**Sidewalk delivery robot with a goods locker**

**Who needs it**
- A regional grocery chain that delivers the last kilometre on footways. Its couriers spend most of their time walking, with one small order each.

**What it carries**
- 25 kg of shopping, in one 400 x 300 mm crate up to 270 mm high.
- The customer takes the goods out standing on the footway. Staff can free them when the robot is dead.

**Driving**
- 6 km/h, and 10 degree slopes fully laden.
- Down a 100 mm kerb at a creep; up the 20 mm lip of a dropped kerb.
- A U-turn within a 2.2 m footway.
- Stands braked on the slope without power, yet two people can push it away.

**Energy**
- 8 hours of rounds at a mean of 150 W.
- Back on its round within 5 minutes of running low, with its computer awake throughout.
- 24 V on board, to suit our depot's chargers and spares.

**Size and mass, over everything that sticks out**
- At most 1,100 mm long, 750 mm wide and 1,200 mm high.
- 116 kg empty, as declared in our permit.

**Environment and safety**
- Outdoors all year, in rain and spray, from -10 to 35 °C.
- Emergency stop to ISO 13850, within reach from front and rear.

**Volume and cost**
- 50 a year.
- Build cost of 14,000 euro or less, tooling spread over the first year.

**Maker**
- A small builder of light electric vehicles. It machines, welds, prints, forms plastics and sheet, and assembles electronics. Suppliers nearby cast, mould, forge, extrude, cut gears, harden and coat.

**Design reasoning**

**What the footway asks of the wheels**

Laden, the robot weighs 116 + 25 = 141 kg, or 1,383 N. A 10 degree slope pulls back with 240 N, and rolling adds about 27 N. On two driven wheels of 203 mm radius that is 267 x 0.203 / 2 = 27 N m each.

Kerbs size the front. With half the weight on the front wheels at worst (113 mm radius), a 20 mm lip needs a push of 692 N x tan 34.6° = 0.48 kN. A 100 mm step taken upward would need 6 kN, so I treat the high kerb as a way down only. For strength I take three times the lip's share per wheel, 0.7 kN.

**Where the crate goes**

A crate between the wheels would ride low. But drive and wheel take 166 mm on each side, so a 400 mm crate across, with 15 mm walls, makes 762 mm, over the 750 allowed. Lengthways it fits, but then it is loaded from behind at ankle height, and the batteries lose their low place. So the batteries lie between the wheels and the locker stands above, with its door in the left side. The doorway is 352 x 333 mm with its sill at 505 mm. Inside lies a lift-out tub with a flat floor of 457 x 303 mm, which takes the crate and any spills.

**Energy that can be changed on the street**

Eight hours at 150 W is 1.2 kWh. Lead batteries alone, used to 60%, would weigh about 51 kg and need hours to charge. One lithium pack alone would put the computer to sleep at each change. I use both: two 12 V, 35 Ah lead batteries run everything, and a 24 V, 54 Ah exchange pack (1.3 kWh) keeps them charged through a converter of 27.6 V x 7 A = 193 W. A 50 V pack would need its own charger at the depot. The 24 V pack falls from about 29 to 21 V as it empties, so the converter steps both down and up. It draws at most 193 / 0.9 / 21 = 10 A through the dock's contacts, which are good for 30. The pack slides out through a hatch on the right. Lead costs mass; it serves the cost aim, but breaks the permit's limit.

**Drives that leave room for the batteries**

Motor, brake and encoder are 176 mm long. Laid across, each would pass the middle of the robot and meet its twin. A worm lets them lie lengthwise. The worm gives 8:1 and a spur pair 4:1, so 2,700 rpm becomes 84 rpm, or 6.5 km/h. A 300 W motor gives 1.06 N m; times 32, at about 82% efficiency, that is 28 N m rated. Peak is 80 N m.

At peak the spur teeth (module 1.5, 14 mm wide) carry 80 / 0.054 = 1.5 kN, which bends the 18-tooth pinion with about 230 MPa. It is 42CrMo4 with hardened teeth. Batteries and drives put about two thirds of the weight on the rear wheels, 460 N each. The 20 mm output shaft carries three times that, 1.4 kN, at 41 mm from its step: 72 MPa before the keyway's notch. Its two bearings stand 52 mm apart, and the outer one, a 6005, takes 3.1 kN.

The worm has four starts at 20 degrees, so the wheels can turn it back when the brake is released by its lever. The brake's 2 N m become 64 N m at the wheel, against 24 needed on the slope.

**Steering and front suspension**

Casters are the simple choice, but they flick round when the robot reverses. With 40 mm of trail they would also sweep 153 mm, and the chassis corner stands 147 mm from the kingpin. I steer both front wheels through tie rods from one motor in the middle, with no trail. Turning them at rest takes about 0.8 x 346 N x 25 mm = 7 N m each; the motor has 15 rated and 30 peak.

One leading arm per wheel would be cheaper. But its pivot sits high and behind, so a kerb that pushes the wheel back also drives it down and jacks up the nose. Two level links, 90 mm apart, let the wheel rise straight up. The 0.7 kN push bends the 17 mm fork stem with 0.7 x 146 = 102 N m, or about 210 MPa, so the stem is quenched and tempered 42CrMo4.

The rear wheels hang on trailing arms, and all four have coil-over dampers with 25 mm of bump. At full bump 9 mm remain between rear tyre and body, or 6 with the largest tyre that this size allows.

**Tipping**

I estimate that the empty nose lifts above 53 N m a wheel, and the drives exceed that. Two rollers behind the axle touch down at 20 degrees. They hang 90 mm clear of the ground, so on the way down a 100 mm kerb they lift the rear axle by only 10 x 495 / 769 = 6 mm. The suspension droops 8, so the drive wheels keep the ground.

**Making fifty a year**

An injection mould for a side panel 0.84 m long and half a metre high would cost, by my guess, over 50,000 euro: 1,000 euro a robot. So the skins that curve both ways are vacuum formed from ASA, with draft and generous radii, the flat ones are laser cut, and the roof is cut flat and bent hot. The chassis is laser-cut steel and tube, welded in jigs. The body frame is riveted aluminium sheet, for the mass. Gear cases are milled, since a hundred pairs don't repay a die. Small brackets, bosses and hinges are printed in nylon powder. Tyres, anti-tip rollers, dampers, bearings, motors, latches and sensors are bought.

**Cables, assembly and service**

Motor leads are tied at the chassis plates with slack at the arm pivots. One six-way plug joins base and body. Both stop buttons lie in series in the line that feeds the contactor coil and the brakes and enables the motor bridges, so either one cuts the drives and closes the brakes while the computer stays on.

The base is finished first. Then the riveted body, already in its lower shell, goes down on four rubber mounts, and the other skins follow. For service the battery tray slides out rearward, the motor controller is reached through a 256 x 276 mm opening in the locker's floor, and the computer from behind the front panel. A key at the tail draws both door bolts by cable when power is gone.

**Check against the brief**

- Payload and crate: met; 333 mm of doorway height for a 270 mm crate, and 303 mm of flat tub floor for its 300 mm width. Half of the 25 kg on each 134 mm strip of floor beside the service opening gives 123 x 388 / 8 / 201 = 30 MPa, against a yield of about 190.
- Taking goods out standing, over a sill at 505 mm: to be tested.
- 6 km/h: met on the level, 6.5 at rated motor speed.
- Mass: missed. Chassis and body with lead batteries come to about 75 kg, the four corners 40, the pack 10, doors 3, dampers and linkage 3: 131 kg. A lithium buffer of 21.4 - 15 = 6.4 kg at most must replace the lead, less whatever a weighed prototype shows above my 131; it costs more, and its peak current and charging in frost have to be worked out.
- Slope: missed for long climbs. At 131 + 25 = 156 kg each wheel needs 30 N m against 28 rated; short ramps are well within peak. At 141 kg it needs 27, so the lighter buffer brings it under the rating, but by only about 1 N m on a guessed efficiency; motor heat on a long climb is then to be tested.
- Kerb down: to be tested. I estimate up to 5.4 kN on a roller at 3 km/h, so the software has to hold the robot to 1 km/h there; the load on roller, screw and arm at that speed is still to be worked out.
- 20 mm lip: to be tested; peak push is 0.79 kN against 0.53 at 156 kg.
- U-turn: met at 1.94 m. The turning centre lies 0.56 m from the middle, the front corner swings at 1.05 m and the tail at 0.89.
- Holding unpowered: the brakes suffice, with 64 N m a wheel against 27 at 156 kg. With half the weight behind, the rear tyres need a grip of tan 10° / 0.5 = 0.35, to be tested in the wet. Pushing by hand: to be tested.
- 8 hours: met by calculation at room temperature, 1.3 kWh in the pack and 0.84 in the lead batteries, of which 1.3 x 0.9 + 0.84 x 0.6 = 1.67 are usable against 1.2. What is left at -10 °C has to be worked out. Without the lead, a converter of about 90% passes on 1.3 x 0.9 = 1.17 of the 1.2 kWh; the buffer or a change of pack must give the rest.
- Change within 5 minutes: to be tested; the computer stays on by layout.
- 24 V: met on board, for drives, electronics, lead batteries and the exchange pack of 1,300 / 24 = 54 Ah. Whether the depot's chargers suit lithium cells has to be checked.
- Length 932 mm and height 1,042 mm: met. Width: met, 660 mm over the camera pods and about 670 with a front wheel on full lock.
- Rain and temperature: to be tested. I expect up to 12 K over ambient under the roof, and the lidar is good for 60 °C.
- Emergency stop: buttons at front and rear; conformity to be tested. They stand 0.94 and 0.82 m up; the yellow background that ISO 13850 asks for isn't in the model yet.
- Freeing the goods: laid out, by key; the force it takes to draw both bolts is to be tested.
- Cost: not costed. Formed skins, laser-cut frames and catalogue wheelchair parts serve it; giving up lead won't. The methods are chosen for fifty a year, but the hours have to be worked out too.

**What comes next**

The model below still has the lead batteries.

1. Weigh a prototype, choose the buffer and rework mass and tipping with it; release waits for this, since the permit hangs on it.
2. Check whether the depot's chargers suit the pack; release waits for this too.
3. Cost the robot with buffer and pack.

design.py (build123d, millimetres) builds the pieces and their assembly, and ends with product, the parts list, where each made piece names the folder of its shop programs. Its other words: bodies: what moves as one, the first standing still; joins: how the copies of a body hold; rolls: how it runs on the floor; cables: drawn only; order: each copy with the way it comes from, and how far; show: about six seconds of the product at work; along: threaded on before the wire is fixed; carries: the load of its use; yearly: how many are made in a year; spec: the ratings, loads, sizes and flows of such a product; tools: tool points with their payload; harnesses: wires and cables with their ends, holds and runs, cut to length. Part 1 of 5:

FILE: design.py
"""Sidewalk delivery robot: a locker on a power-steered wheelchair base.

The robot faces -y and its left is +x; the origin is on the ground under the middle of the rear axle.
A side is 1 on the left and -1 on the right. Points in a side view are (y, z).
"""
import functools
import math

from build123d import *


LEFT, RIGHT = 1, -1
SIDES, NAME = (LEFT, RIGHT), {LEFT: "left", RIGHT: "right"}

# Wheels
REAR_TYRE_D, REAR_TYRE_W, REAR_X = 406, 74, 263
FRONT_TYRE_D, FRONT_TYRE_W, FRONT_X, FRONT_Y = 226, 64, 240, -495
AXLE_Z, FRONT_AXLE_Z = REAR_TYRE_D / 2, FRONT_TYRE_D / 2

# Skin
HALF_WIDTH, NOSE, TAIL, BELLY, SEAM, ROOF = 300, -602, 235, 283, 485, 997
SKIN, SEAM_GAP, RIM_W, RIM_R, BELLY_R = 3, 1.5, 30, 24, 150
RIM_X = HALF_WIDTH - RIM_W
PANEL_X = RIM_X - SEAM_GAP
SUNK = 3  # the dark panels lie this far inside the white rims
FACE, BACK, TOP = NOSE + SUNK, TAIL - SUNK, ROOF - SUNK
DRAFT = 1.2
BROW_Z, HOOD_SLOPE, BROW_R, CROWN_R, TAIL_R = 875, 50, 70, 60, 110
LIP_Y, LIP_Z, LIP_CHAMFER, LIP_DRAFT = -620, 796, 22, 5
LIP_ROOT = FACE + SKIN + 1
ARCH_R, ARCH_X, ARCH_END = 250, 275, 201
TRAY_WAY = 122  # half the gap in the tail's rim through which the battery tray slides out
SKIRT = [(160, -578, 60), (195, -584, 60), (230, -584, 12), (243, -522, 4), (267, -522, 12), (267, -466, 10), (253, -466, 3), (ARCH_X, -ARCH_END, 0), (ARCH_X, ARCH_END, 10), (TRAY_WAY, ARCH_END, 6), (TRAY_WAY, TAIL + 25, 10)]  # the open underside, in plan
PORT, SIDE_PORT = 36, 32
FRONT_SONAR_X, FRONT_SONAR_Z = 166, 380
SIDE_SONARS = ((-545, 768), (-548, 402))
LAMP_Z, LAMP_PORT = 413, (128, 47)
READER_Z, READER_PORT = 535, (66, 42)
CAMERA_Z = 770
FRONT_PORTS = [(FRONT_SONAR_X, FRONT_SONAR_Z), (-FRONT_SONAR_X, FRONT_SONAR_Z), (0, CAMERA_Z)]
REAR_PORTS = [(190, CAMERA_Z), (-190, CAMERA_Z), (0, CAMERA_Z), (95, CAMERA_Z)]  # lamps, camera and release key
REAR_STOP, REAR_STOP_PORT, LOUVRE_X, LOUVRE_W, LOUVRE_ZS = (-95, 816), 42, 100, 120, range(650, 720, 14)
STOP_X, STOP_Z, STOP_DEPTH = -192, 944, 20
STOP_HOLE = 22.3  # IEC 60947-5-1
LIDAR_Y, LIDAR_TOP, LIDAR_D = -400, 1042, 70
POD_Y, POD_Z, POD_SIZE = -200, 874, (50, 62, 30)
POD_SCREWS, POD_EYE = [(-17, 50), (17, 50)], 14
HATCH = (-50, 150, SEAM, 860)  # y from, y to, z from, z to
DOOR = (-515, -15, SEAM, 860)
DOOR_GAP = 1.8
ROOF_END, ROOF_GAP = ROOF - TAIL_R - 40, 3

# Chassis
TUB_X, PLATE_T, TUB_FRONT, TUB_REAR, TUB_Z, TUB_T, TUB_LIP_Z = 122, 3, -404, 125, 112, 2, 228
CHASSIS_X, TUB_FLOOR, CHASSIS_TOP = TUB_X + PLATE_T, TUB_Z + TUB_T, 400
TUB_LIP_Y, TUB_END = TUB_FRONT - 14, TUB_REAR - 10
EDGE_BREAK = 0.3  # cut edges that a hand meets are chamfered so far, or tumbled; they are drawn square
HOOP_D, HOOP_WALL, HOOP_X, HOOP_FRONT, HOOP_LENGTH, HOOP_R, HOOP_RISE = 22, 2, 258, (-415, 298), 226, 55, 8
BEAM_YS, BEAM_W, BEAM_T, MOUNT_X, MOUNT_H = (-420, 150), 40, 8, 200, 40
BEAM_X = MOUNT_X + BEAM_W / 2
CROSS_D, CROSS_WALL, CROSS_X = 30, 3, 127
CABLE_WINDOW = (-345, -235, 335, 380)
NOSE_PLATE, NOSE_PLATE_Z, NOSE_TONGUE, NOSE_SLOTS = (66, 100), 171, 28, [(-22, 22, 204, 208), (-11, 11, 194, 198)]
BREAKER_Z, BREAKER_POSTS = 152, (25, -18)  # a driver reaches the posts over and under the rear cross tube
TRAY_FRONT, TRAY_REAR, TRAY_T, TRAY_X, TRAY_TOP = -194, 98, 2, 117, 301
TRAY_SCREWS = [(-85, 85), (85, 85)]
BATTERY, BATTERY_YS, TERMINAL_X, TERMINAL_Y = (196, 131, 161), (-123, 9), 78, 40.6  # BCI group U1
BATTERY_TOP = TUB_FLOOR + TRAY_T + BATTERY[2]
FUSE_HOLDER = (26, 70, 18)
ROLLER_D, ROLLER_CLEAR = 75, 90  # the anti-tip rollers land when the nose has risen 20 degrees, and leave the drive wheels on the ground below a 100 step
ROLLER = (274, ROLLER_CLEAR + ROLLER_D / 2)
ROLLER_AXLE, ROLLER_THREAD, ROLLER_THREAD_LENGTH = 16, 12, 10  # the short thread leaves the battery tray its way out

# Suspension
REAR_PIVOT, FRONT_PIVOT = (-212, 157), (-360, 263)
PIN_D, PIN_THREAD, COLLAR_X, STRUT_X, BAR_D = 25, 18, 130, 221, 20
BUSH_WALL, BUSH_LENGTH, END_PLAY = 1.5, 15, 0.2  # ISO 3547 flanged bushes
SLEEVE_D, SLEEVE_X = 36, COLLAR_X + BUSH_WALL + END_PLAY
SLEEVE_LENGTH = STRUT_X - BUSH_WALL - END_PLAY - SLEEVE_X
STRUT_D, STRUT_WALL, STRUT_END, STRUT_FLAT = 18, 2, 17, 36
ARM_T, REAR_ARM_X, EYE_BOSS = 8, 206, 11
EYE_D, EYE_BORE, EYE_W, EYE_WASHER = 26, 14, 25, (10.5, 25, 4)  # a damper's eye turns on a journal, and its nut only keeps it there
REAR_SWING, FRONT_SWING = (-2.2, 6.9), (-14, 3)  # 25 of bump at each wheel
BUMP_STOP, REBOUND_BUFFER = (8, 22, 35), (8, 17, 5)  # bore, diameter and length
# Each head tube rides on two level links, the front arm and the upper link, so that its wheel rises straight up and a kerb always loads the spring
FRONT_EYE, LINK_HEAD, LINK_POST = (-462, 263), (-462, 353), (-400, 353)
FRONT_ARM, FRONT_ARM_X, FRONT_ARM_DROP = (30, 20, 3), 195, 4  # box tube, set low to pass under the hoop
STUB_T, STUB_PIN_D, STUB_PIN_FOOT, STUB_COLLAR = 12, 20, 14, 6
STUB_X = FRONT_X - STUB_T / 2
ARM_SLEEVE, HEAD_SLEEVE = (SLEEVE_D, PIN_D, SLEEVE_LENGTH), (30, STUB_PIN_D, 52)  # diameter, pin and length
HEAD_SLEEVE_X = STUB_X - STUB_COLLAR - END_PLAY - BUSH_WALL - HEAD_SLEEVE[2]
LINK_BEARING, LINK_COLLAR, LINK_FOOT = (12, 22, 10), 17, (12, 6)  # ISO 12240 GE12
LINK_X = STUB_X - LINK_COLLAR - LINK_BEARING[2] / 2
POST_X = 2 * LINK_X - STUB_X
REAR_EYE, REAR_DAMPER, FRONT_DAMPER = (98, 195), 180, 150
REAR_DAMPER_X, FRONT_DAMPER_X = REAR_ARM_X - EYE_BOSS - EYE_W / 2, HEAD_SLEEVE_X - BUSH_WALL - END_PLAY - EYE_W / 2

# Housing bores of the bearings, ISO 286 N7, and S7 for the drawn cup in aluminium
SEAT = {"6001": 27.98, "6004": 41.98, "6005": 46.98, "6201": 31.98, "3903": 29.98, "GE12": 21.98, "HK1010": 13.96}

# Steering
FORK_W, FORK_T, FORK_R, CROWN_Z, STEER_T = 96, 6, 14, 246, 5
HEAD_Z, HEAD_TOP, HEAD_D, BELL_D = 253, 362, 24, 35
KNUCKLE, BALL_RISE = (54, 64), 12  # the ball lies so far inboard of the kingpin and ahead of it
BALL_Z = CROWN_Z + STEER_T + BALL_RISE
STEER_Y, PITMAN, STEER_RANGE = -470, (13, 75), 55  # at full lock the inner wheel stands at 56 degrees and the outer at 32
STEER_DECK, STEER_DECK_T = HOOP_FRONT[1] + HOOP_D / 2, 4
STEM_D, STEM_FOOT, STEM_HEAD, STEM_THREAD, AXLE_HOLE = 17, 21, (36, 5), 29, 12.3
STEM_SHOULDER = HEAD_TOP - 0.8  # the nut draws the spacer down on it, which leaves the bearings 0.2 of end play
HUB_SPACER, AXLE_SPACER, STEM_SPACER = (17.5, 40), (17.5, 12), (21, 12)  # diameter and length
SOCKET_REACH = 30  # DIN 71802 form C, M8

# Wheel parts
RIM_T, REAR_RIM, FRONT_RIM = 3, (127, 139, 24), (50.8, 60, 20)  # bead seat radius (ETRTO 254 and 4 inch), flange radius, half width
RIM_BEND = 2 * RIM_T
BEAD_SQUEEZE = 0.8  # of a tyre between the halves of its rim
WHEEL_BORE, WHEEL_BOLT_R, RIM_BOLT_R, DISC_POST_R = 40, 33, 105, 85
M8_WASHER = (8.4, 16, 1.6)  # ISO 7089; one lies between each wheel bolt and the soft rim
DISC_D, DISC_TOP, DISC_SKIRT, DISC_T, DISC_DENT = 300, 41, 33, 2, 1.5  # from the middle of the tyre
VALVE_HOLE, VALVE_R, VALVE_ANGLE = 16, 105, 115

# Drive: origin on the axle, x rearward, y up, z outward from the middle of the robot
MODULE, GEAR_TEETH, PINION_TEETH, WHEEL_TEETH, WORM_STARTS, LEAD_ANGLE, BACKLASH = 1.5, 72, 18, 32, 4, 20, 0.1
LAY_X = -MODULE * (GEAR_TEETH + PINION_TEETH) / 2
WORM_Y = round(MODULE * (WHEEL_TEETH / math.cos(math.radians(LEAD_ANGLE)) + WORM_STARTS / math.sin(math.radians(LEAD_ANGLE))) / 2 + 0.1, 1)
CASE_BACK, CASE_FLOOR, CASE_SPLIT, COVER_TOP, BOSS_TOP, BOSS_D = 138, 154, 194, REAR_ARM_X, 218, 56
WORM_Z, WORM_LENGTH, WORM_WHEEL_W, GEAR_Z, PINION_Z = 166, 24, 16, (178, 192), (177, 192.6)
MOTOR_FACE, MOTOR_D, MOTOR_LENGTH, MOTOR_EARS, SPIGOT_D = -112, 76, 128, (39, 21), 30
NOSE_BEARING, LEDGE_X, LEDGE_Y, LEDGE_TOP = (10, 14, 10), (-50, -28), 23, 176.5  # the free end of the worm runs in an HK1010, in a ledge of the case
BRAKE_LENGTH, ENCODER_LENGTH, CAP_LENGTH, CAP_GAP = 26, 12, 44, 1.6
HUB_Z, HUB_THREAD = 222, 30
# DIN 6885 keyways in hubs: width, depth from the axis, from, to
HUB_KEYWAY, GEAR_KEYWAY, PITMAN_KEYWAY = (6, 12.8, HUB_Z, REAR_X + 2), (8, 16.3, 164, CASE_SPLIT), (4, 7.8, 0, 26)
WORM_WHEEL_KEYWAY = (5, 9.8, WORM_Z - WORM_WHEEL_W / 2, WORM_Z + WORM_WHEEL_W / 2)
WORM_SPACER = (17.5, WORM_Z - WORM_WHEEL_W / 2 - CASE_FLOOR, 15.1)  # diameter, length and bore; it stands on the inner bearing and keeps the worm wheel on its shoulder
KEYS = {"Worm wheel key": (5, 5, 14, 3, 15, WORM_Z), "Gear key": (8, 7, 22, 4, 26, 178), "Hub key": (6, 6, 32, 3.5, 20, 242)}  # DIN 6885 A: width, height, length, depth in the shaft, shaft, place

# Body frame
FRAME_X, FRAME_T, FRAME_INSET, SHEET_T, FLANGE = 262, 3, 10, 2, 22
FRAME_OUT, FLOOR_Z = FRAME_X + FRAME_T, CHASSIS_TOP + MOUNT_H
FLOOR_TOP, FLOOR_YS, FLOOR_FLANGE = FLOOR_Z + FRAME_T, (-505, 220), 24
FRONT_WALL, REAR_WALL, CEILING_Z, LINER, WALL_LINER = -458, -70, 868, 15, 20  # the locker's inside faces
LOCKER_Y = (FRONT_WALL + REAR_WALL) / 2
SERVICE_WAY, SERVICE_LAP, GASKET_T, GASKET_SQUEEZE = (256, 276), 18, 3, 1  # the opening in the locker's floor, over controller and trunk plug
CARGO_TUB, CARGO_TUB_T, CARGO_TUB_RIM = (500, 346), 2, 8
SPLASH_Y, SPLASH_Z, SPLASH_FRONT = -526, 356, -594  # the splash tray's wall, floor and front edge
FAN, FAN_DEPTH, FAN_PITCH, FANS = 60, 30, 50, [(s * 45, 398) for s in SIDES]
TRUNK_WAY, TRUNK_HOLE, TRUNK_D = (100, 420), 16, 6.5
CLEAT_GAP, CLEAT_SLIDE, CLEAT_SPACER = 2, 3, (7, 6.5, 1.5)  # room for hood and roof to grow in the sun, across and along; the spacer's diameter, length and flange
BOSS_LENGTH = HALF_WIDTH - SKIN - FRAME_OUT
SENSOR_Y, TAIL_PLATE_Y = FACE + SKIN + BOSS_LENGTH, BACK - SKIN - BOSS_LENGTH
DOCK_Y, DOCK_Z, DOCK_W, PACK, PACK_X = 32, 520, 132, (230, 126, 300), -36
DOCK_FLARE, PLUG_DEPTH, CATCH_THROW = (21, 7), 16, 8  # the chute's mouth: its length, and how far it widens on each side
DOORWAY, PACKWAY = (-440, -88, 505, 838), (DOCK_Y - 70, DOCK_Y + 70, DOCK_Z, DOCK_Z + PACK[2] + 1.5)
CORES = {LEFT: (-452, -20, 493, 856), RIGHT: (-47, 110.5, 500, 856)}
HINGE_X, HINGE_IN, HINGE_ZS, DOOR_SWING = 289, 20, (545, 800), 100
HINGE_PIN, KNUCKLE_R, LEAF, HINGE_FOOT, HEEL_X = (5, 80), 6.5, (110, 44), 19, -1
HINGE_HEAD, HINGE_BRAKE = 9, (8, 20)
HINGE_SCREWS = [(13, z) for z in (-32, -11, 11, 32)]
EJECTORS, EJECTOR_STROKE = {LEFT: (-31, 770), RIGHT: (8, 843)}, 9
LOCK_Y, LOCK_Z, LOCK_THROW = -31, 864, 12
KEEPER_W, KEEPER_SLOT = 27, 17  # 3.5 on each side of the bolt, of which frost or sun takes 1.4
LIDAR_Z, AERIAL = 958, (120, -140)
CORE_T, SEAL_T = 25, 6  # the shut door squeezes its seal by a third
FRONT_PAD, REAR_PAD, SIDE_PAD, SERVICE_PAD = (180, 80, 5), (180, 80, 25), (240, 20, 20), (*SERVICE_WAY, 10)
RIM_SEAL, RIM_SQUEEZE, ARCH_SEAL_T = 8, 2.4, 10
HOOD_SEAL, HOOD_SEAL_GAP = 5, 3.3

# Boards
BOARD_T, STANDOFF = 1.6, 8
DECK_Y, DECK_Z, DECK_T, COVER_HEIGHT = -330, 282, 3, 26
SHROUD_YS, SHROUD_TOP, SHROUD_T = (-397, -200), 398, 1.5
DRIVE_BOARD, BODY_BOARD, BODY_BOARD_Z = (190, 110), (160, 100), 600
DRIVE_BOARD_HOLES = [(x, y) for x in (-90, 90) for y in (-50, 50)] + [(0, -50), (0, 20)]
BODY_BOARD_HOLES = [(x, y) for x in (-75, 75) for y in (-45, 45)] + [(0, -30), (0, 45)]
# Sockets of the drive board: middle and size of the plug's window in the cover
DRIVE_SOCKETS = {"J2": (62, 45, 22, 14), "J3": (-62, 45, 22, 14), "J4": (80, -18, 20, 17), "J5": (-80, -18, 20, 17), "J6": (-66, -41, 24, 17), "J7": (36, -42, 22, 19), "J8": (-28, 44, 17, 17), "J10": (28, 45, 22, 14)}
BODY_SOCKETS = {"J1": (18, -36), "J2": (-20, -37), "J3": (58, -37), "J4": (-58, -37), "J5": (58, 37), "J6": (-56, 37), "J7": (-15, 36), "J8": (20, 36), "J10": (41, -37), "J11": (-41, -37)}
THERMAL_PAD, DRIVE_FUSE = (62, 25), (14, 14, 14, 20)
# The nets of each socket, from pin 1 on. The steering has the only plug of one row, so that it and the brakes' plugs can't be swapped.
TRUNK = "+24V CANH STOP GND CANL RUN"
DRIVE_PINS = {"J1": "GND +MAIN", "J2": "MOTOR_LA MOTOR_LB", "J3": "MOTOR_RA MOTOR_RB", "J4": "STOP BRAKE_L_LOW +5V GND ENC_LA ENC_LB", "J5": "STOP BRAKE_R_LOW +5V GND ENC_RA ENC_RB",
              "J6": "+5V GND ANGLE STEER_B STEER_A", "J7": TRUNK, "J8": "STOP COIL_LOW RUN GND", "J10": "+MAIN +BAT"}
BODY_PINS = {"J1": TRUNK, "J2": "+24V_AUX HEAD_LOW +5V GND FRONT_L +5V GND FRONT_R +5V GND CARD_TX CARD_RX", "J3": "+5V GND HIGH_L +5V GND LOW_L", "J4": "+5V GND HIGH_R +5V GND LOW_R",
             "J5": "+24V_AUX LATCH_L_LOW SHUT_L GND +24V_AUX TAIL_LOW +24V_PC GND", "J6": "+24V_AUX LATCH_R_LOW SHUT_R GND +24V_AUX TAIL_LOW +24V_PC GND +24V_AUX STOP STOP_OK GND",
             "J7": "+24V_PC CANH GND CANL", "J8": "CHARGE GND RUN GND CANH CANL - -", "J10": "+24V_AUX FAN_LOW", "J11": "+24V_AUX FAN_LOW"}


# ---------------------------------------------------------------- features

def rod(d, z0, z1, at=((0, 0),), plane=Plane.XY):
    """Round bosses or holes from z0 to z1 over a plane."""
    with BuildPart(mode=Mode.PRIVATE) as part:
        with BuildSketch(plane.offset(min(z0, z1))):
            with Locations(*at):
                Circle(d / 2)
        extrude(amount=abs(z1 - z0))
    return part.part


def block(x0, x1, y0, y1, z0, z1, r=0, about=Axis.Z):
    """A pad or pocket between six planes, its edges along one axis rounded."""
    with BuildPart(mode=Mode.PRIVATE) as part:
        with Locations(((x0 + x1) / 2, (y0 + y1) / 2, (z0 + z1) / 2)):
            Box(abs(x1 - x0), abs(y1 - y0), abs(z1 - z0))
        if r:
            fillet(part.edges().filter_by(about), r)
    return part.part


def outline(corners):
    """A face through corners (u, v) or (u, v, radius)."""
    area = sum(a[0] * b[1] - b[0] * a[1] for a, b in zip(corners, [*corners[1:], corners[0]]))
    corners = list(corners if area > 0 else reversed(corners))
    points, turns = [Vector(*c[:2]) for c in corners], []
    for k, (corner, here) in enumerate(zip(corners, points)):
        if len(corner) < 3 or not corner[2]:
            turns.append([here])
            continue
        back, on = (points[k - 1] - here).normalized(), (points[(k + 1) % len(points)] - here).normalized()
        half, r = math.radians(back.get_angle(on)) / 2, corner[2]
        turns.append([here + back * r / math.tan(half), here + (back + on).normalized() * (r / math.sin(half) - r), here + on * r / math.tan(half)])
    edges = []
    for turn, following in zip(turns, [*turns[1:], turns[0]]):
        if len(turn) == 3:
            edges.append(Edge.make_three_point_arc(*turn))
        if (following[0] - turn[-1]).length > 1e-6:
            edges.append(Edge.make_line(turn[-1], following[0]))
    return Face(Wire(edges))


def window(u0, u1, v0, v1, r=0):
    return outline([(u0, v0, r), (u1, v0, r), (u1, v1, r), (u0, v1, r)])


def slab(face, z0, z1, plane=Plane.XY):
    """A sketch extruded from z0 to z1 over a plane."""
    with BuildPart(mode=Mode.PRIVATE) as part:
        with BuildSketch(plane.offset(min(z0, z1))):
            add(face)
        extrude(amount=abs(z1 - z0), dir=plane.z_dir)
    return part.part


def pierced(face, holes=(), windows=()):
    """A sketch less its round holes (d, places) and its windows."""
    with BuildSketch(mode=Mode.PRIVATE) as sketch:
        add(face)
        for d, places in holes:
            with Locations(*places):
                Circle(d / 2, mode=Mode.SUBTRACT)
        for opening in windows:
            add(opening, mode=Mode.SUBTRACT)
    return sketch.sketch.face()


def turned(profile):
    """A half section of corners (radius, z) revolved about z."""
    with BuildPart(mode=Mode.PRIVATE) as part:
        with BuildSketch(Plane.XZ):
            add(outline(profile))
        revolve(axis=Axis.Z)
    return part.part


def polar(r, angle, about=(0, 0)):
    return about[0] + r * math.cos(math.radians(angle)), about[1] + r * math.sin(math.radians(angle))


def ring_of(r, count, first=0):
    return [polar(r, first + 360 * k / count) for k in range(count)]


def corners_of(du, dv, about=(0, 0)):
    return [(about[0] + i * du, about[1] + j * dv) for i in (-1, 1) for j in (-1, 1)]


def tan(angle):
    return math.tan(math.radians(angle))


def across(face, y0, y1):
    """A sketch in (x, z) extruded from y0 to y1."""
    return slab(face, -y0, -y1, Plane.XZ)


def bent(line, t, r):
    """The section of a sheet: t thick on the left of a line of corners, with inside bend radius r."""
    points = [Vector(*p) for p in line]
    ways = [(b - a).normalized() for a, b in zip(points, points[1:])]
    near, far = [], []
    for k, p in enumerate(points):
        a, b = ways[max(k - 1, 0)], ways[min(k, len(ways) - 1)]
        q, turn = p + Vector(-a.Y - b.Y, a.X + b.X) * (t / (1 + a.dot(b))), a.cross(b).Z
        radii = (0, 0) if abs(turn) < 1e-9 else (r + t, r) if turn > 0 else (r, r + t)
        near.append((p.X, p.Y, radii[0]))
        far.append((q.X, q.Y, radii[1]))
    return outline(near + far[::-1])


def stepped(outside, inside=(), edge=0.5):
    """The half section of a turned piece from its steps (diameter, z from, z to), with a lead-in chamfer on every edge."""
    def walk(steps, way):
        corners = []
        for k, (d, z0, z1) in enumerate(steps):
            for z, into, other in ((z0, 1, k - 1), (z1, -1, k + 1)):
                rise = way * (d - steps[other][0]) / 2 if 0 <= other < len(steps) else edge
                c = rise if rise < edge + 0.1 else edge
                corners += [(d / 2 - way * c, z), (d / 2, z + into * c)][::into] if c > 0 else [(d / 2, z)]
        return [c for k, c in enumerate(corners) if k == 0 or math.dist(c, corners[k - 1]) > 1e-6]
    return walk(outside, 1) + (walk(inside, -1)[::-1] if inside else [(0, outside[-1][2]), (0, outside[0][1])])


def tube(outer, inner, z0, z1):
    return turned([(inner / 2, z0), (outer / 2, z0), (outer / 2, z1), (inner / 2, z1)])


def hexagon(flats):
    return outline(ring_of(flats / math.sqrt(3), 6))


def pitch_radius(teeth, helix=0):
    return MODULE * teeth / math.cos(math.radians(helix)) / 2


def gear_face(teeth, helix=0, addendum=1):
    """The cross section of 20 degree involute teeth, the first on +x."""
    slant, pitch = math.cos(math.radians(helix)), pitch_radius(teeth, helix)
    base, root, tip = pitch * math.cos(math.atan(tan(20) / slant)), pitch - 1.25 * MODULE, pitch + addendum * MODULE
    involute = lambda r: math.sqrt(max(r * r / base ** 2 - 1, 0)) - math.acos(min(base / r, 1))
    half = lambda r: math.degrees((math.pi * MODULE / 2 - BACKLASH) / slant / 2 / pitch + involute(pitch) - involute(r))
    start = max(base, root)
    radii, edges = [start + (tip - start) * (k / 5) ** 1.3 for k in range(6)], []
    for k in range(teeth):
        middle = 360 * k / teeth
        for way in (-1, 1):
            edges.append(Edge.make_spline([Vector(*polar(r, middle + way * half(r))) for r in radii]))
            if root < base:
                edges.append(Edge.make_line(*(polar(r, middle + way * half(r)) for r in (root, base))))
        edges.append(Edge.make_three_point_arc(*(polar(tip, middle + way * half(tip)) for way in (-1, 0, 1))))
        edges.append(Edge.make_three_point_arc(*(polar(root, middle + 180 / teeth + way * (180 / teeth - half(root))) for way in (-1, 0, 1))))
    return Face(Wire(edges))


def helical(teeth, helix, middle, width, addendum=1):
    """Right-handed helical teeth about z; halfway along them the first stands on +x."""
    twist = math.degrees(width * tan(helix) / pitch_radius(teeth, helix))
    section = Pos(0, 0, middle - width / 2) * Rot(0, 0, -twist / 2) * gear_face(teeth, helix, addendum)
    return Solid.extrude_linear_with_rotation(section, (0, 0, middle - width / 2), (0, 0, width), twist)


def through_sides(d, places):
    """Holes across the robot, at places in the side view."""
    return rod(d, -HALF_WIDTH, HALF_WIDTH, places, Plane.YZ)


def through_wall(d, places, y):
    """Holes along the robot through a wall at y, at places (x, z)."""
    return rod(d, -y - 5, -y + 5, places, Plane.XZ)


# ---------------------------------------------------------------- skin

def side_view(inset, bottom):
    """Corners of the body as seen from the side, so far inside the white rim."""
    front, top = NOSE + inset, ROOF - inset
    brow = BROW_Z - inset * tan((90 - HOOD_SLOPE) / 2)
    return [(front, bottom), (front, brow, BROW_R - inset), (front + (top - brow) / tan(HOOD_SLOPE), top, CROWN_R - inset), (TAIL - inset, top, TAIL_R - inset), (TAIL - inset, bottom)]


@functools.cache
def side_form(inset):
    """The left upper side as a solid, running on below the seam."""
    corners = [c if len(c) == 3 else (*c, 40) for c in side_view(inset, SEAM - 60)]
    with BuildPart(mode=Mode.PRIVATE) as part:
        add(slab(outline(corners), RIM_X - 8, HALF_WIDTH - inset, Plane.YZ))
        draft(part.faces().filter_by(Axis.X, reverse=True), Plane.YZ.offset(RIM_X), DRAFT)
        fillet(part.faces().sort_by(Axis.X)[-1].edges(), RIM_R - inset)
    return part.part


def side_openings(side):
    """Door or hatch, sonar port, and the cable and screw holes of the camera pod."""
    y0, y1, z0, z1 = DOOR if side == LEFT else HATCH
    holes = [(SIDE_PORT, SIDE_SONARS[:1]), (22, [(POD_Y, POD_Z + 22)]), (4.5, [(POD_Y + y, POD_Z + z) for y, z in POD_SCREWS])]
    return window(y0, y1, z0 - 20, z1, 8), holes


def make_upper_side(side):
    opening, holes = side_openings(side)
    with BuildPart() as part:
        add(side_form(0))
        add(side_form(SKIN), mode=Mode.SUBTRACT)
        split(bisect_by=Plane.YZ.offset(RIM_X))
        split(bisect_by=Plane.XY.offset(SEAM + SEAM_GAP))
        add(slab(opening, RIM_X, HALF_WIDTH + 1, Plane.YZ), mode=Mode.SUBTRACT)
        for d, places in holes:
            add(rod(d, RIM_X, HALF_WIDTH + 1, places, Plane.YZ), mode=Mode.SUBTRACT)
        if side == RIGHT:
            mirror(about=Plane.YZ, mode=Mode.REPLACE)
    return part.part


def tub_form(inset, top=SEAM + 10):
    """The lower shell as a solid: a U in front view, its ends rounded into the rims."""
    bottom = BELLY + inset
    high, low = (top - SEAM) * tan(DRAFT) - inset, (bottom - SEAM) * tan(DRAFT) - inset
    with BuildPart(mode=Mode.PRIVATE) as part:
        add(across(outline([(-HALF_WIDTH - high, top), (-HALF_WIDTH - low, bottom, BELLY_R - inset), (HALF_WIDTH + low, bottom, BELLY_R - inset), (HALF_WIDTH + high, top)]), NOSE - 10, TAIL + 10))
        add(slab(outline([(NOSE - high, top), (NOSE - low + 10 * tan(DRAFT), bottom - 10), (TAIL + low - 10 * tan(DRAFT), bottom - 10), (TAIL + high, top)]), -400, 400, Plane.YZ), mode=Mode.INTERSECT)
        ends = part.faces().sort_by(Axis.Y)
        fillet([e for f in (ends[0], ends[-1]) for e in f.edges() if e.center().Z < top - 1], RIM_R - inset)
    return part.part


def end_view(half, top):
    """The U that the rim leaves free at nose and tail."""
    inset = HALF_WIDTH - half
    return outline([(-half, top), (-half, BELLY + inset, BELLY_R - inset), (half, BELLY + inset, BELLY_R - inset), (half, top)])


def underside():
    return outline(SKIRT + [(-x, y, r) for x, y, r in reversed(SKIRT)])


def make_lower_shell():
    with BuildPart() as part:
        add(tub_form(0))
        add(tub_form(SKIN), mode=Mode.SUBTRACT)
        split(bisect_by=Plane.XY.offset(SEAM), keep=Keep.BOTTOM)
        add(across(end_view(RIM_X, SEAM + 20), NOSE - 10, TAIL + 10), mode=Mode.SUBTRACT)
        add(slab(underside(), BELLY - 1, SEAM), mode=Mode.SUBTRACT)
        for side in SIDES:
            add(rod(2 * ARCH_R, 0, side * (HALF_WIDTH + 1), [(0, AXLE_Z)], Plane.YZ) & block(0, side * (HALF_WIDTH + 1), -ARCH_END, ARCH_END, BELLY + 30, SEAM), mode=Mode.SUBTRACT)
            add(rod(SIDE_PORT, side * RIM_X, side * (HALF_WIDTH + 1), SIDE_SONARS[1:], Plane.YZ), mode=Mode.SUBTRACT)
    return part.part


def slope_y(z, inset):
    """Where the hood's slope lies at a height."""
    return NOSE + (z - BROW_Z) / tan(HOOD_SLOPE) + inset / math.sin(math.radians(HOOD_SLOPE))


HOOD_END = round(slope_y(ROOF, 0) + CROWN_R * tan(HOOD_SLOPE / 2)) - 8
STOP_PLANE = Plane((STOP_X, slope_y(STOP_Z, SUNK), STOP_Z), (1, 0, 0), (0, *polar(1, 90 + HOOD_SLOPE)))


def hood_form(inset):
    """The hood as a solid, running on past its trimmed edges: slope, projecting lip, and a flange behind the front panel."""
    lip, flange, under = LIP_Y + inset, LIP_ROOT + inset, LIP_Z + inset
    crown = side_view(SUNK + inset, 0)[2]
    edge = BROW_Z + (lip - slope_y(BROW_Z, SUNK + inset)) * tan(HOOD_SLOPE)
    corner, wide = PANEL_X - 2 - inset * tan(22.5), PANEL_X + 15
    with BuildPart(mode=Mode.PRIVATE) as part:
        add(slab(outline([(flange, LIP_Z - 30), (flange, under - (flange - lip) * tan(LIP_DRAFT)), (lip, under, 4 - inset), (lip, edge, 6 - inset), crown, (HOOD_END + 30, crown[1]), (HOOD_END + 30, LIP_Z - 30)]), -wide, wide, Plane.YZ))
        half = [(corner - LIP_CHAMFER - 5, lip - 5), (corner, lip + LIP_CHAMFER), (wide, lip + LIP_CHAMFER), (wide, HOOD_END + 4)]
        add(slab(outline(half + [(-x, y) for x, y in reversed(half)]), SEAM, ROOF), mode=Mode.INTERSECT)
        if not inset:
            fillet([e for e in part.edges().filter_by(GeomType.LINE) if e.center().Y < flange - 2 and corner - LIP_CHAMFER < abs(e.center().X) < wide and abs(e.tangent_at().X) > 0.1], SKIN)
        add(stop_recess(inset), mode=Mode.SUBTRACT)
        if not inset:
            fillet([e for e in part.edges(Select.LAST) if abs(STOP_PLANE.to_local_coords(e @ 0.5).Z) < 0.5 and (e @ 0.5 - STOP_PLANE.origin).length < 65], 2)
    return part.part


def stop_recess(grown):
    """The scoop round the stop button. It runs out forward, so that rain drains and the hood leaves its tool."""
    floor, rise = -STOP_DEPTH - grown, STOP_DEPTH + grown + 2
    with BuildPart(mode=Mode.PRIVATE) as part:
        for height in (0, rise):
            upper, lower = 27 + grown + (height - grown) * tan(5), -27 - grown / math.cos(math.radians(52)) - (height - grown) * tan(52)
            with BuildSketch(STOP_PLANE.offset(floor + height)):
                with Locations((0, (upper + lower) / 2)):
                    Ellipse((upper - lower) / 2 + 3, 27 + grown / math.cos(math.radians(22)) + (height - grown) * tan(22), rotation=90)
        loft()
    return part.part


def make_hood():
    with BuildPart() as part:
        add(hood_form(0))
        add(block(-PANEL_X, PANEL_X, LIP_Y - 1, HOOD_END, LIP_Z - 6, ROOF), mode=Mode.INTERSECT)
        add(hood_form(SKIN), mode=Mode.SUBTRACT)
        add(rod(STOP_HOLE, -STOP_DEPTH - 6, 0, plane=STOP_PLANE), mode=Mode.SUBTRACT)
    return part.part


def under_lip(y):
    return LIP_Z - (y - LIP_Y) * tan(LIP_DRAFT)


def front_panel_face():
    with BuildSketch(mode=Mode.PRIVATE) as sketch:
        add(pierced(end_view(PANEL_X, round(under_lip(FACE + SKIN / 2) - HOOD_SEAL_GAP, 1)), [(PORT, FRONT_PORTS)]))
        with Locations((0, LAMP_Z)):
            RectangleRounded(*LAMP_PORT, 20, mode=Mode.SUBTRACT)
        with Locations((0, READER_Z)):
            RectangleRounded(*READER_PORT, 4, mode=Mode.SUBTRACT)
    return sketch.sketch.face()


def make_front_panel():
    with BuildPart() as part:
        add(across(front_panel_face(), FACE, FACE + SKIN))
    return part.part


def rear_panel_face():
    louvres = [window(s * LOUVRE_X - LOUVRE_W / 2, s * LOUVRE_X + LOUVRE_W / 2, z, z + 6, 2.9) for s in SIDES for z in LOUVRE_ZS]
    return pierced(end_view(PANEL_X, ROOF_END - ROOF_GAP), [(PORT, REAR_PORTS), (REAR_STOP_PORT, [REAR_STOP]), (5.5, REAR_PANEL_SCREWS), (7, RAIL_SCREWS)], louvres)


def make_rear_panel():
    with BuildPart() as part:
        add(across(rear_panel_face(), BACK - SKIN, BACK))
    return part.part


def make_louvre_baffle():
    """Bonded behind the slots, y up from the lowest: air leaves over its top, and rain runs back out."""
    half, high, deep = LOUVRE_W / 2, 85, 16
    with BuildPart() as part:
        add(block(-half - 10, half + 10, -10, high, -2, 0, 4))
        add(slab(outline([(-2.2, 0), (5, -deep - 2), (high, -deep - 2), (high, 0)]), -half - 2, half + 2, Plane.YZ))
        add(slab(outline([(0, 0), (6.4, -deep), (high, -deep), (high, 0)]), -half, half, Plane.YZ), mode=Mode.SUBTRACT)
    return part.part


def make_roof():
    front, r = HOOD_END + SEAM_GAP, TAIL_R - SUNK
    with BuildPart() as part:
        with BuildSketch(Plane.YZ):
            add(outline([(front, TOP), (BACK, TOP, r), (BACK, ROOF_END), (BACK - SKIN, ROOF_END), (BACK - SKIN, TOP - SKIN, r - SKIN), (front, TOP - SKIN)]))
        extrude(amount=PANEL_X, both=True)
        add(rod(LIDAR_D + 3, TOP - 5, ROOF, [(0, LIDAR_Y)]), mode=Mode.SUBTRACT)
    return part.part


def make_lap_strip():
    """Bonded under the seam of hood and roof, which it makes one watertight shell."""
    y, z, r = side_view(SUNK + SKIN, 0)[2]
    wrap, half = 30, PANEL_X - RIM_SQUEEZE
    corner = (y + r * (tan(HOOD_SLOPE / 2) - tan(wrap / 2)), z)
    with BuildPart() as part:
        add(slab(bent([(HOOD_END + 22, z), corner, polar(r * tan(wrap / 2) + 2, 180 + wrap, corner)], SKIN, r - SKIN), -half, half, Plane.YZ))
    return part.part


# ---------------------------------------------------------------- chassis

DECK_SCREWS = [(DECK_Y + y, DECK_Z + 20) for y in (-50, 50)]
SHROUD_SCREWS, CLIP_YS = [(-370, 370), (-221, 370)], {"motor": -258, "brake": -322}
NOSE_SCREWS = corners_of(23, 22, (0, NOSE_PLATE_Z - 5))
BREAKER_SCREWS = [(0, BREAKER_Z + z) for z in (-26, 26)]
SKID_SCREWS = [(x, TUB_FRONT + 22) for x in (-60, 60)]
DRAIN_D, DRAINS = 8, corners_of(100, 60, (0, -300))
CONTACTOR = (-62, -262)
CONTACTOR_SCREWS = [(CONTACTOR[0] + x, CONTACTOR[1]) for x in (-33, 33)]
STEER_SCREWS = corners_of(29, 8)


def upper_eye(eye, length):
    return eye[0], eye[1] + length


def make_chassis_plate():
    seat, (front, rear), (y, z) = CHASSIS_TOP - BEAM_T, BEAM_YS, upper_eye(FRONT_EYE, FRONT_DAMPER)
    corners = [(TUB_FRONT, TUB_Z, 3), (TUB_REAR, TUB_Z, 10), (TUB_REAR, 320, 30), (rear + 25, 370, 10), (rear + 25, seat, 2), (rear - 21, seat), (rear - 21, CHASSIS_TOP, 2), (front + 21, CHASSIS_TOP, 2), (front + 21, seat),
               (front - 21, seat), (front - 21, z + 17, 16), (y - 18, z + 17, 16), (-475, STEER_DECK, 4), (TUB_FRONT, STEER_DECK, HOOP_D / 2)]
    holes = [(CROSS_D + 0.3, [REAR_PIVOT, FRONT_PIVOT]), (BAR_D + 0.3, [upper_eye(REAR_EYE, REAR_DAMPER), upper_eye(FRONT_EYE, FRONT_DAMPER)]), (5.5, DECK_SCREWS + SHROUD_SCREWS)]
    with BuildPart() as part:
        add(slab(pierced(outline(corners), holes, [window(*CABLE_WINDOW, 12), window(-150, 40, 265, 360, 20), window(-150, 85, 145, 235, 20)]), 0, PLATE_T))
    return part.part


def make_roller_arm(drilled=True):
    """Welded on the tail of a chassis plate; it carries an anti-tip roller."""
    y, z = ROLLER
    corners = [(TUB_REAR - 30, 120, 5), (y + 15, z - 18, 14), (y + 15, z + 6, 14), (TUB_REAR - 12, 258, 10), (TUB_REAR - 30, 258, 5)]
    with BuildPart() as part:
        add(slab(pierced(outline(corners), [(ROLLER_THREAD, [ROLLER])] * drilled, [outline([(TUB_REAR - 14, 140, 6), (y - 45, z + 15, 12), (TUB_REAR - 14, 230, 6)])]), 0, ARM_T))
    return part.part


def make_chassis_floor():
    with BuildPart() as part:
        with BuildSketch(Plane.YZ):
            add(bent([(TUB_LIP_Y, TUB_LIP_Z - TUB_T), (TUB_FRONT, TUB_LIP_Z - TUB_T), (TUB_FRONT, TUB_Z), (TUB_END, TUB_Z)], TUB_T, TUB_T))
        extrude(amount=TUB_X, both=True)
        add(across(window(-12, 12, BREAKER_Z - 33, BREAKER_Z + 33, 2), TUB_FRONT - 1, TUB_FRONT + 3), mode=Mode.SUBTRACT)
        add(block(-90, 90, -165, 70, TUB_Z, TUB_FLOOR, 20), mode=Mode.SUBTRACT)  # under the battery tray
        add(through_wall(5.4, NOSE_SCREWS, TUB_FRONT), mode=Mode.SUBTRACT)
        for d, places in ((6.6, TRAY_SCREWS), (8.7, SKID_SCREWS), (6.4, CONTACTOR_SCREWS), (DRAIN_D, DRAINS)):
            add(rod(d, TUB_Z, TUB_FLOOR, places), mode=Mode.SUBTRACT)
    return part.part


def make_hoop():
    """The guard tube round the front of the chassis."""
    with BuildPart() as part:
        with BuildLine() as path:
            FilletPolyline((CHASSIS_X, HOOP_LENGTH), (HOOP_X, HOOP_LENGTH), (HOOP_X, 0), (-HOOP_X, 0), (-HOOP_X, HOOP_LENGTH), (-CHASSIS_X, HOOP_LENGTH), radius=HOOP_R)
        with BuildSketch(Plane.YZ.offset(CHASSIS_X)):
            with Locations((HOOP_LENGTH, 0)):
                Circle(HOOP_D / 2)
                Circle(HOOP_D / 2 - HOOP_WALL, mode=Mode.SUBTRACT)
        sweep(path=path.line)
    return part.part


def make_cross_tube():
    with BuildPart() as part:
        add(tube(CROSS_D, CROSS_D - 2 * CROSS_WALL, -CROSS_X, CROSS_X))
        add(rod(3, 0, CROSS_D, plane=Plane.YZ), mode=Mode.SUBTRACT)  # vent
    return part.part


def pivot_pin_section():
    """The back of its collar is bevelled for the weld to the cross tube."""
    corners = stepped([(CROSS_D - 2 * CROSS_WALL - 0.3, CROSS_X - 30, CROSS_X), (CROSS_D, CROSS_X, COLLAR_X), (PIN_D - 0.06, COLLAR_X, STRUT_X), (10, STRUT_X, STRUT_X + PIN_THREAD)])
    k = corners.index((CROSS_D / 2 - 0.5, CROSS_X))
    return corners[:k] + [(CROSS_D / 2 - 2, CROSS_X), (CROSS_D / 2, CROSS_X + 2)] + corners[k + 2:]


def make_pivot_pin():
    with BuildPart() as part:
        add(turned(pivot_pin_section()))
    return part.part


def eye_journal(z):
    """The steps of a pin that carry a damper's eye and its nut, from the shoulder at z."""
    return [(EYE_BORE - 0.06, z, z + EYE_W), (10, z + EYE_W, z + EYE_W + PIN_THREAD)]


def damper_bar_section(damper_x):
    half = damper_x - EYE_W / 2
    return stepped([(d, -z1, -z0) for d, z0, z1 in reversed(eye_journal(half))] + [(BAR_D, -half, half)] + eye_journal(half))


def make_damper_shaft(damper_x):
    with BuildPart() as part:
        add(turned(damper_bar_section(damper_x)))
    return part.part


def make_link_post():
    """Stands on the hoop and under the front body beam."""
    (y, z), (pin_y, pin_z), beam, top = HOOP_FRONT, LINK_POST, BEAM_YS[0], CHASSIS_TOP - BEAM_T
    corners = [(y - 15, z + 3), (y + 15, z + 3), (pin_y + 18, pin_z - 10, 15), (pin_y + 18, pin_z + 12, 15), (beam + 15, top), (beam - 15, top)]
    with BuildPart() as part:
        add(slab(pierced(outline(corners), [(HOOP_D + 0.1, [HOOP_FRONT]), (LINK_FOOT[0] + 0.3, [LINK_POST])]), 0, ARM_T))
    return part.part


def make_body_beam():
    with BuildPart() as part:
        add(block(-BEAM_X, BEAM_X, -BEAM_W / 2, BEAM_W / 2, -BEAM_T, 0))
        add(rod(8, -BEAM_T, 0, [(s * MOUNT_X, 0) for s in SIDES]), mode=Mode.SUBTRACT)
    return part.part


def make_steering_deck():
    half = [(TUB_X, TUB_FRONT - STEER_Y), (TUB_X, 0), (35, -42, 15)]
    with BuildPart() as part:
        add(slab(pierced(outline(half + [(-c[0], *c[1:]) for c in reversed(half)]), [(6.6, STEER_SCREWS)], [window(-12.2, 12.2, -70, 12.2, 12)]), 0, STEER_DECK_T))
    return part.part


STRUT_SPAN = math.dist(REAR_PIVOT, FRONT_PIVOT)


def make_strut():
    """Ties the outer ends of the two pivot pins together: a tube with its ends pressed flat."""
    wide, blend = math.pi * (STRUT_D - STRUT_WALL) / 2 + STRUT_WALL, 1.2 * STRUT_D
    end = STRUT_SPAN / 2 + STRUT_END
    flat, full = end - STRUT_FLAT, end - STRUT_FLAT - blend
    with BuildPart() as part:
        for wall, mode in ((0, Mode.ADD), (STRUT_WALL, Mode.SUBTRACT)):
            for x in (-flat, -full, full, flat):
                with BuildSketch(Plane.YZ.offset(x)):
                    if abs(x) == flat:
                        SlotOverall(wide - 2 * wall, max(2 * (STRUT_WALL - wall), 0.05))
                    else:
                        SlotOverall(STRUT_D - 2 * wall + 0.05, STRUT_D - 2 * wall)
            loft(ruled=True, mode=mode)
        for x in (-end, flat):
            with BuildSketch(Plane.YZ.offset(x)):
                SlotOverall(wide, 2 * STRUT_WALL)
            extrude(amount=STRUT_FLAT)
        add(rod(10.5, -5, 5, [(k * STRUT_SPAN / 2, 0) for k in (-1, 1)]), mode=Mode.SUBTRACT)
        add(rod(3, -STRUT_D, STRUT_D), mode=Mode.SUBTRACT)  # vent
    return part.part


def make_nose_plate():
    # the main breaker behind it, whose handle stands in the slot
    w, h = NOSE_PLATE
    half = [(NOSE_TONGUE / 2, TUB_Z + 1, 2), (NOSE_TONGUE / 2, NOSE_PLATE_Z - h / 2, 1), (w / 2, NOSE_PLATE_Z - h / 2, 2), (w / 2, NOSE_PLATE_Z + h / 2, 2)]
    face = pierced(outline(half + [(-c[0], *c[1:]) for c in reversed(half)]), [(4.5, NOSE_SCREWS), (3.4, BREAKER_SCREWS)], [window(-9, 9, BREAKER_Z - 19, BREAKER_Z + 19, 3), *[window(*slot, 1.5) for slot in NOSE_SLOTS]])
    with BuildPart() as part:
        add(across(face, TUB_FRONT - TUB_T, TUB_FRONT))
    return part.part

def make_skid():
    front = TUB_FRONT - 28
    with BuildPart() as part:
        with BuildSketch(Plane.YZ):
            add(bent([(front, TUB_Z + 12), (front, TUB_Z - TUB_T), (TUB_FRONT + 36, TUB_Z - TUB_T)], TUB_T, TUB_T))
        extrude(amount=TUB_X, both=True)
        half = [(85, front - 1), (85, front + 6), (TUB_X, TUB_FRONT + 4, 5), (TUB_X, TUB_FRONT + 36, 5)]
        add(slab(outline(half + [(-c[0], *c[1:]) for c in reversed(half)]), TUB_Z - 5, TUB_Z + 20), mode=Mode.INTERSECT)
        add(block(-38, 38, front - 5, front + 9, TUB_Z - 5, TUB_Z + 20, 3), mode=Mode.SUBTRACT)
        add(rod(6.6, TUB_Z - 5, TUB_Z, SKID_SCREWS), mode=Mode.SUBTRACT)
    return part.part


STRAP_SCREWS = [(x, TRAY_TOP - 9) for x in (-15, 15)]


def make_battery_tray():
    half = [(TRAY_X - 6, TUB_FLOOR), (TRAY_X - 6, BATTERY_TOP - 12, 12), (32, BATTERY_TOP - 12, 8), (32, TRAY_TOP + 2, 6)]
    with BuildPart() as part:
        add(slab(bent([(TRAY_FRONT, TRAY_TOP), (TRAY_FRONT, TUB_FLOOR), (TRAY_REAR, TUB_FLOOR), (TRAY_REAR, TRAY_TOP)], TRAY_T, TRAY_T), -TRAY_X, TRAY_X, Plane.YZ))
        add(across(outline(half + [(-c[0], *c[1:]) for c in reversed(half)]), TRAY_FRONT, TRAY_REAR), mode=Mode.INTERSECT)
        add(across(bent([(-TRAY_X - 1, TUB_FLOOR + 25), (-TRAY_X - 1, TUB_FLOOR), (TRAY_X + 1, TUB_FLOOR), (TRAY_X + 1, TUB_FLOOR + 25)], TRAY_T, TRAY_T), TRAY_FRONT + 8, TRAY_REAR - 8))
        add(rod(8.7, TUB_FLOOR, TUB_FLOOR + 3, TRAY_SCREWS), mode=Mode.SUBTRACT)
        add(across(window(-50, 50, BATTERY_TOP - 56, BATTERY_TOP - 28, 13), TRAY_REAR - 3, TRAY_REAR), mode=Mode.SUBTRACT)  # hand hole
        for x, z in STRAP_SCREWS:  # slots, so that the strap is set down on the batteries
            add(across(window(x - 2.75, x + 2.75, z - 5.5, z + 5.5, 2.7), TRAY_FRONT, TRAY_REAR), mode=Mode.SUBTRACT)
    return part.part


def make_battery_strap():
    front, rear = TRAY_FRONT + TRAY_T, TRAY_REAR - TRAY_T
    with BuildPart() as part:
        add(slab(bent([(front, TRAY_TOP), (front, BATTERY_TOP), (rear, BATTERY_TOP), (rear, TRAY_TOP)], TUB_T, TUB_T), -28, 28, Plane.YZ))
        for y in (front, rear):
            add(through_wall(6.4, STRAP_SCREWS, y), mode=Mode.SUBTRACT)
    return part.part


def make_pad(w, h, t):
    with BuildPart() as part:
        with BuildSketch():
            RectangleRounded(w, h, 4)
        extrude(amount=t)
    return part.part


# ---------------------------------------------------------------- suspension and steering

def sleeve_section(size, spare=0):
    """spare: what stays on the bore's wall until the arm is welded."""
    d, pin, length = size
    bore = pin / 2 + BUSH_WALL
    half = [(bore - spare, 0.5 + spare), (bore + 0.5, 0), (d / 2 - 0.5, 0), (d / 2, 0.5)]
    return half + [(r, length - z) for r, z in reversed(half)]


def make_sleeve(size):
    with BuildPart() as part:
        add(turned(sleeve_section(size)))
    return part.part


def eye_boss_section():
    """Its foot is plug welded in the rear arm, whose face is z = 0, and its collar is welded all round."""
    return stepped([(EYE_BORE, 2 - ARM_T, 0), (22, 0, EYE_BOSS), *eye_journal(EYE_BOSS)])


def make_eye_boss():
    with BuildPart() as part:
        add(turned(eye_boss_section()))
    return part.part


def make_rear_arm():
    pivot, eye = ((y, z - AXLE_Z) for y, z in (REAR_PIVOT, REAR_EYE))
    corners = [(pivot[0] - 26, pivot[1] - 26, 24), (-25, -73, 40), (62, -60, 20), (eye[0] + 22, eye[1] - 14, 16), (eye[0] + 22, eye[1] + 14, 16), (62, 56, 20), (-20, 79, 25), (pivot[0] - 26, pivot[1] + 18, 24)]
    holes = [(SLEEVE_D + 0.3, [pivot]), (EYE_BORE + 0.3, [eye]), (BOSS_D + 0.4, [(0, 0)]), (6.6, MOUNT_SCREWS)]
    with BuildPart() as part:
        add(slab(pierced(outline(corners), holes, [outline([(-180, -44, 8), (-52, -48, 12), (-52, 36, 12)])]), 0, ARM_T))
    return part.part


FRONT_ARM_ENDS = (FRONT_EYE[0] + 5, FRONT_PIVOT[0] - 11)
FRONT_ARM_COPES = [(HEAD_SLEEVE[0] + 0.1, FRONT_EYE), (SLEEVE_D + 0.1, FRONT_PIVOT)]
FRONT_ARM_VENT = sum(FRONT_ARM_ENDS) / 2


def make_front_arm():
    w, h, wall = FRONT_ARM
    z = FRONT_PIVOT[1] - FRONT_ARM_DROP
    with BuildPart() as part:
        with BuildSketch(Plane.XZ.offset(-FRONT_ARM_ENDS[1])):
            with Locations((0, z)):
                RectangleRounded(w, h, 4)
                RectangleRounded(w - 2 * wall, h - 2 * wall, 1, mode=Mode.SUBTRACT)
        extrude(amount=FRONT_ARM_ENDS[1] - FRONT_ARM_ENDS[0])
        for d, place in FRONT_ARM_COPES:
            add(through_sides(d, [place]), mode=Mode.SUBTRACT)
        add(rod(3, z - h, z, [(0, FRONT_ARM_VENT)]), mode=Mode.SUBTRACT)
    return part.part


def make_head_stub():
    """A fin welded behind the waist of the head tube; it carries the pins of front arm and upper link."""
    waist, clear, (y, low), high = FRONT_Y + HEAD_D / 2, FRONT_Y + BELL_D / 2 + 1.5, FRONT_EYE, LINK_HEAD[1]
    corners = [(waist, HEAD_Z + 29), (clear, HEAD_Z + 19, 4), (clear, low - 14, 10), (y + 24, low - 14, 20), (y + 24, low + 40, 40), (y + 15, high + 15, 13), (clear, high + 15, 10), (clear, HEAD_TOP - 19, 4), (waist, HEAD_TOP - 29)]
    with BuildPart() as part:
        add(slab(pierced(outline(corners), [(STUB_PIN_FOOT + 0.3, [FRONT_EYE]), (LINK_FOOT[0] + 0.3, [LINK_HEAD])]), 0, STUB_T))
    return part.part


def stub_pin_section():
    """Welded on both faces of the head stub; it passes the front arm's sleeve and then the damper's eye."""
    shoulder = STUB_X - FRONT_DAMPER_X - EYE_W / 2
    return stepped([(STUB_PIN_FOOT, -STUB_T - 4, 0), (26, 0, STUB_COLLAR), (STUB_PIN_D - 0.06, STUB_COLLAR, shoulder), *eye_journal(shoulder)])


def make_stub_pin():
    with BuildPart() as part:
        add(turned(stub_pin_section()))
    return part.part


def link_pin_section():
    """Its nut clamps the bearing's ball on the collar."""
    end = LINK_COLLAR + LINK_BEARING[2] - 0.5
    return stepped([(LINK_FOOT[0], -LINK_FOOT[1], 0), (16, 0, LINK_COLLAR), (LINK_BEARING[0] - 0.02, LINK_COLLAR, end), (10, end, end + PIN_THREAD - 2)])


def make_link_pin():
    with BuildPart() as part:
        add(turned(link_pin_section()))
    return part.part


LINK_EYES = [(way * math.dist(LINK_HEAD, LINK_POST) / 2, 0) for way in (-1, 1)]


def make_upper_link(spare=0):
    with BuildPart() as part:
        with BuildSketch():
            SlotCenterToCenter(math.dist(*LINK_EYES), 32)
            with Locations(*LINK_EYES):
                Circle(SEAT["GE12"] / 2 - spare, mode=Mode.SUBTRACT)
        extrude(amount=ARM_T)
    return part.part


def head_tube_section():
    bell, waist, seat, length = BELL_D / 2, HEAD_D / 2, SEAT["3903"] / 2, HEAD_TOP - HEAD_Z
    half = [(9, 12.5), (13, 12.5), (13, 11), (seat, 11), (seat, 0.5), (seat + 0.5, 0), (bell - 0.5, 0), (bell, 0.5), (bell, 13), (waist, 22)]
    return half + [(r, length - z) for r, z in reversed(half)]


def make_head_tube():
    with BuildPart() as part:
        add(turned(head_tube_section()))
    return part.part


def stem_section():
    """It goes up through crown and steering arm; its head is fillet welded all round under the crown."""
    seat, top = HEAD_Z + 1 - CROWN_Z, STEM_SHOULDER - CROWN_Z
    return stepped([(STEM_HEAD[0], -FORK_T - STEM_HEAD[1], -FORK_T), (STEM_FOOT, -FORK_T, seat), (STEM_D, seat, top), (12, top, top + STEM_THREAD)])


def make_fork_stem():
    with BuildPart() as part:
        add(turned(stem_section()))
    return part.part


def make_fork(drilled=True):
    axle = FRONT_AXLE_Z - CROWN_Z
    with BuildPart() as part:
        add(across(bent([(FORK_W / 2, axle - 20), (FORK_W / 2, 0), (-FORK_W / 2, 0), (-FORK_W / 2, axle - 20)], FORK_T, FORK_R), -25, 25))
        add(slab(outline([(25, 1), (25, -30), (17, axle - 17, 16), (-17, axle - 17, 16), (-25, -30), (-25, 1)]), -FORK_W, FORK_W, Plane.YZ), mode=Mode.INTERSECT)
        add(rod(STEM_FOOT + 0.3, -FORK_T, 0), mode=Mode.SUBTRACT)
        if drilled:
            add(through_sides(AXLE_HOLE, [(0, axle)]), mode=Mode.SUBTRACT)
    return part.part


def make_steering_arm():
    reach = math.hypot(*KNUCKLE)
    with BuildPart() as part:
        add(slab(pierced(outline([(-18, -19, 17), (reach + 13, -12, 12), (reach + 13, 12, 12), (-18, 19, 17)]), [(STEM_FOOT + 0.3, [(0, 0)]), (8.2, [(reach, 0)])]), 0, STEER_T))
    return part.part


def make_pitman_arm():
    x, y = PITMAN
    with BuildPart() as part:
        add(slab(pierced(outline([(-20, -21, 18), (20, -21, 18), (x + 14, y + 13, 12), (-x - 14, y + 13, 12)]), [(22.3, [(0, 0)]), (8.2, [(-x, y), (x, y)])]), 0, STEER_T))
    return part.part
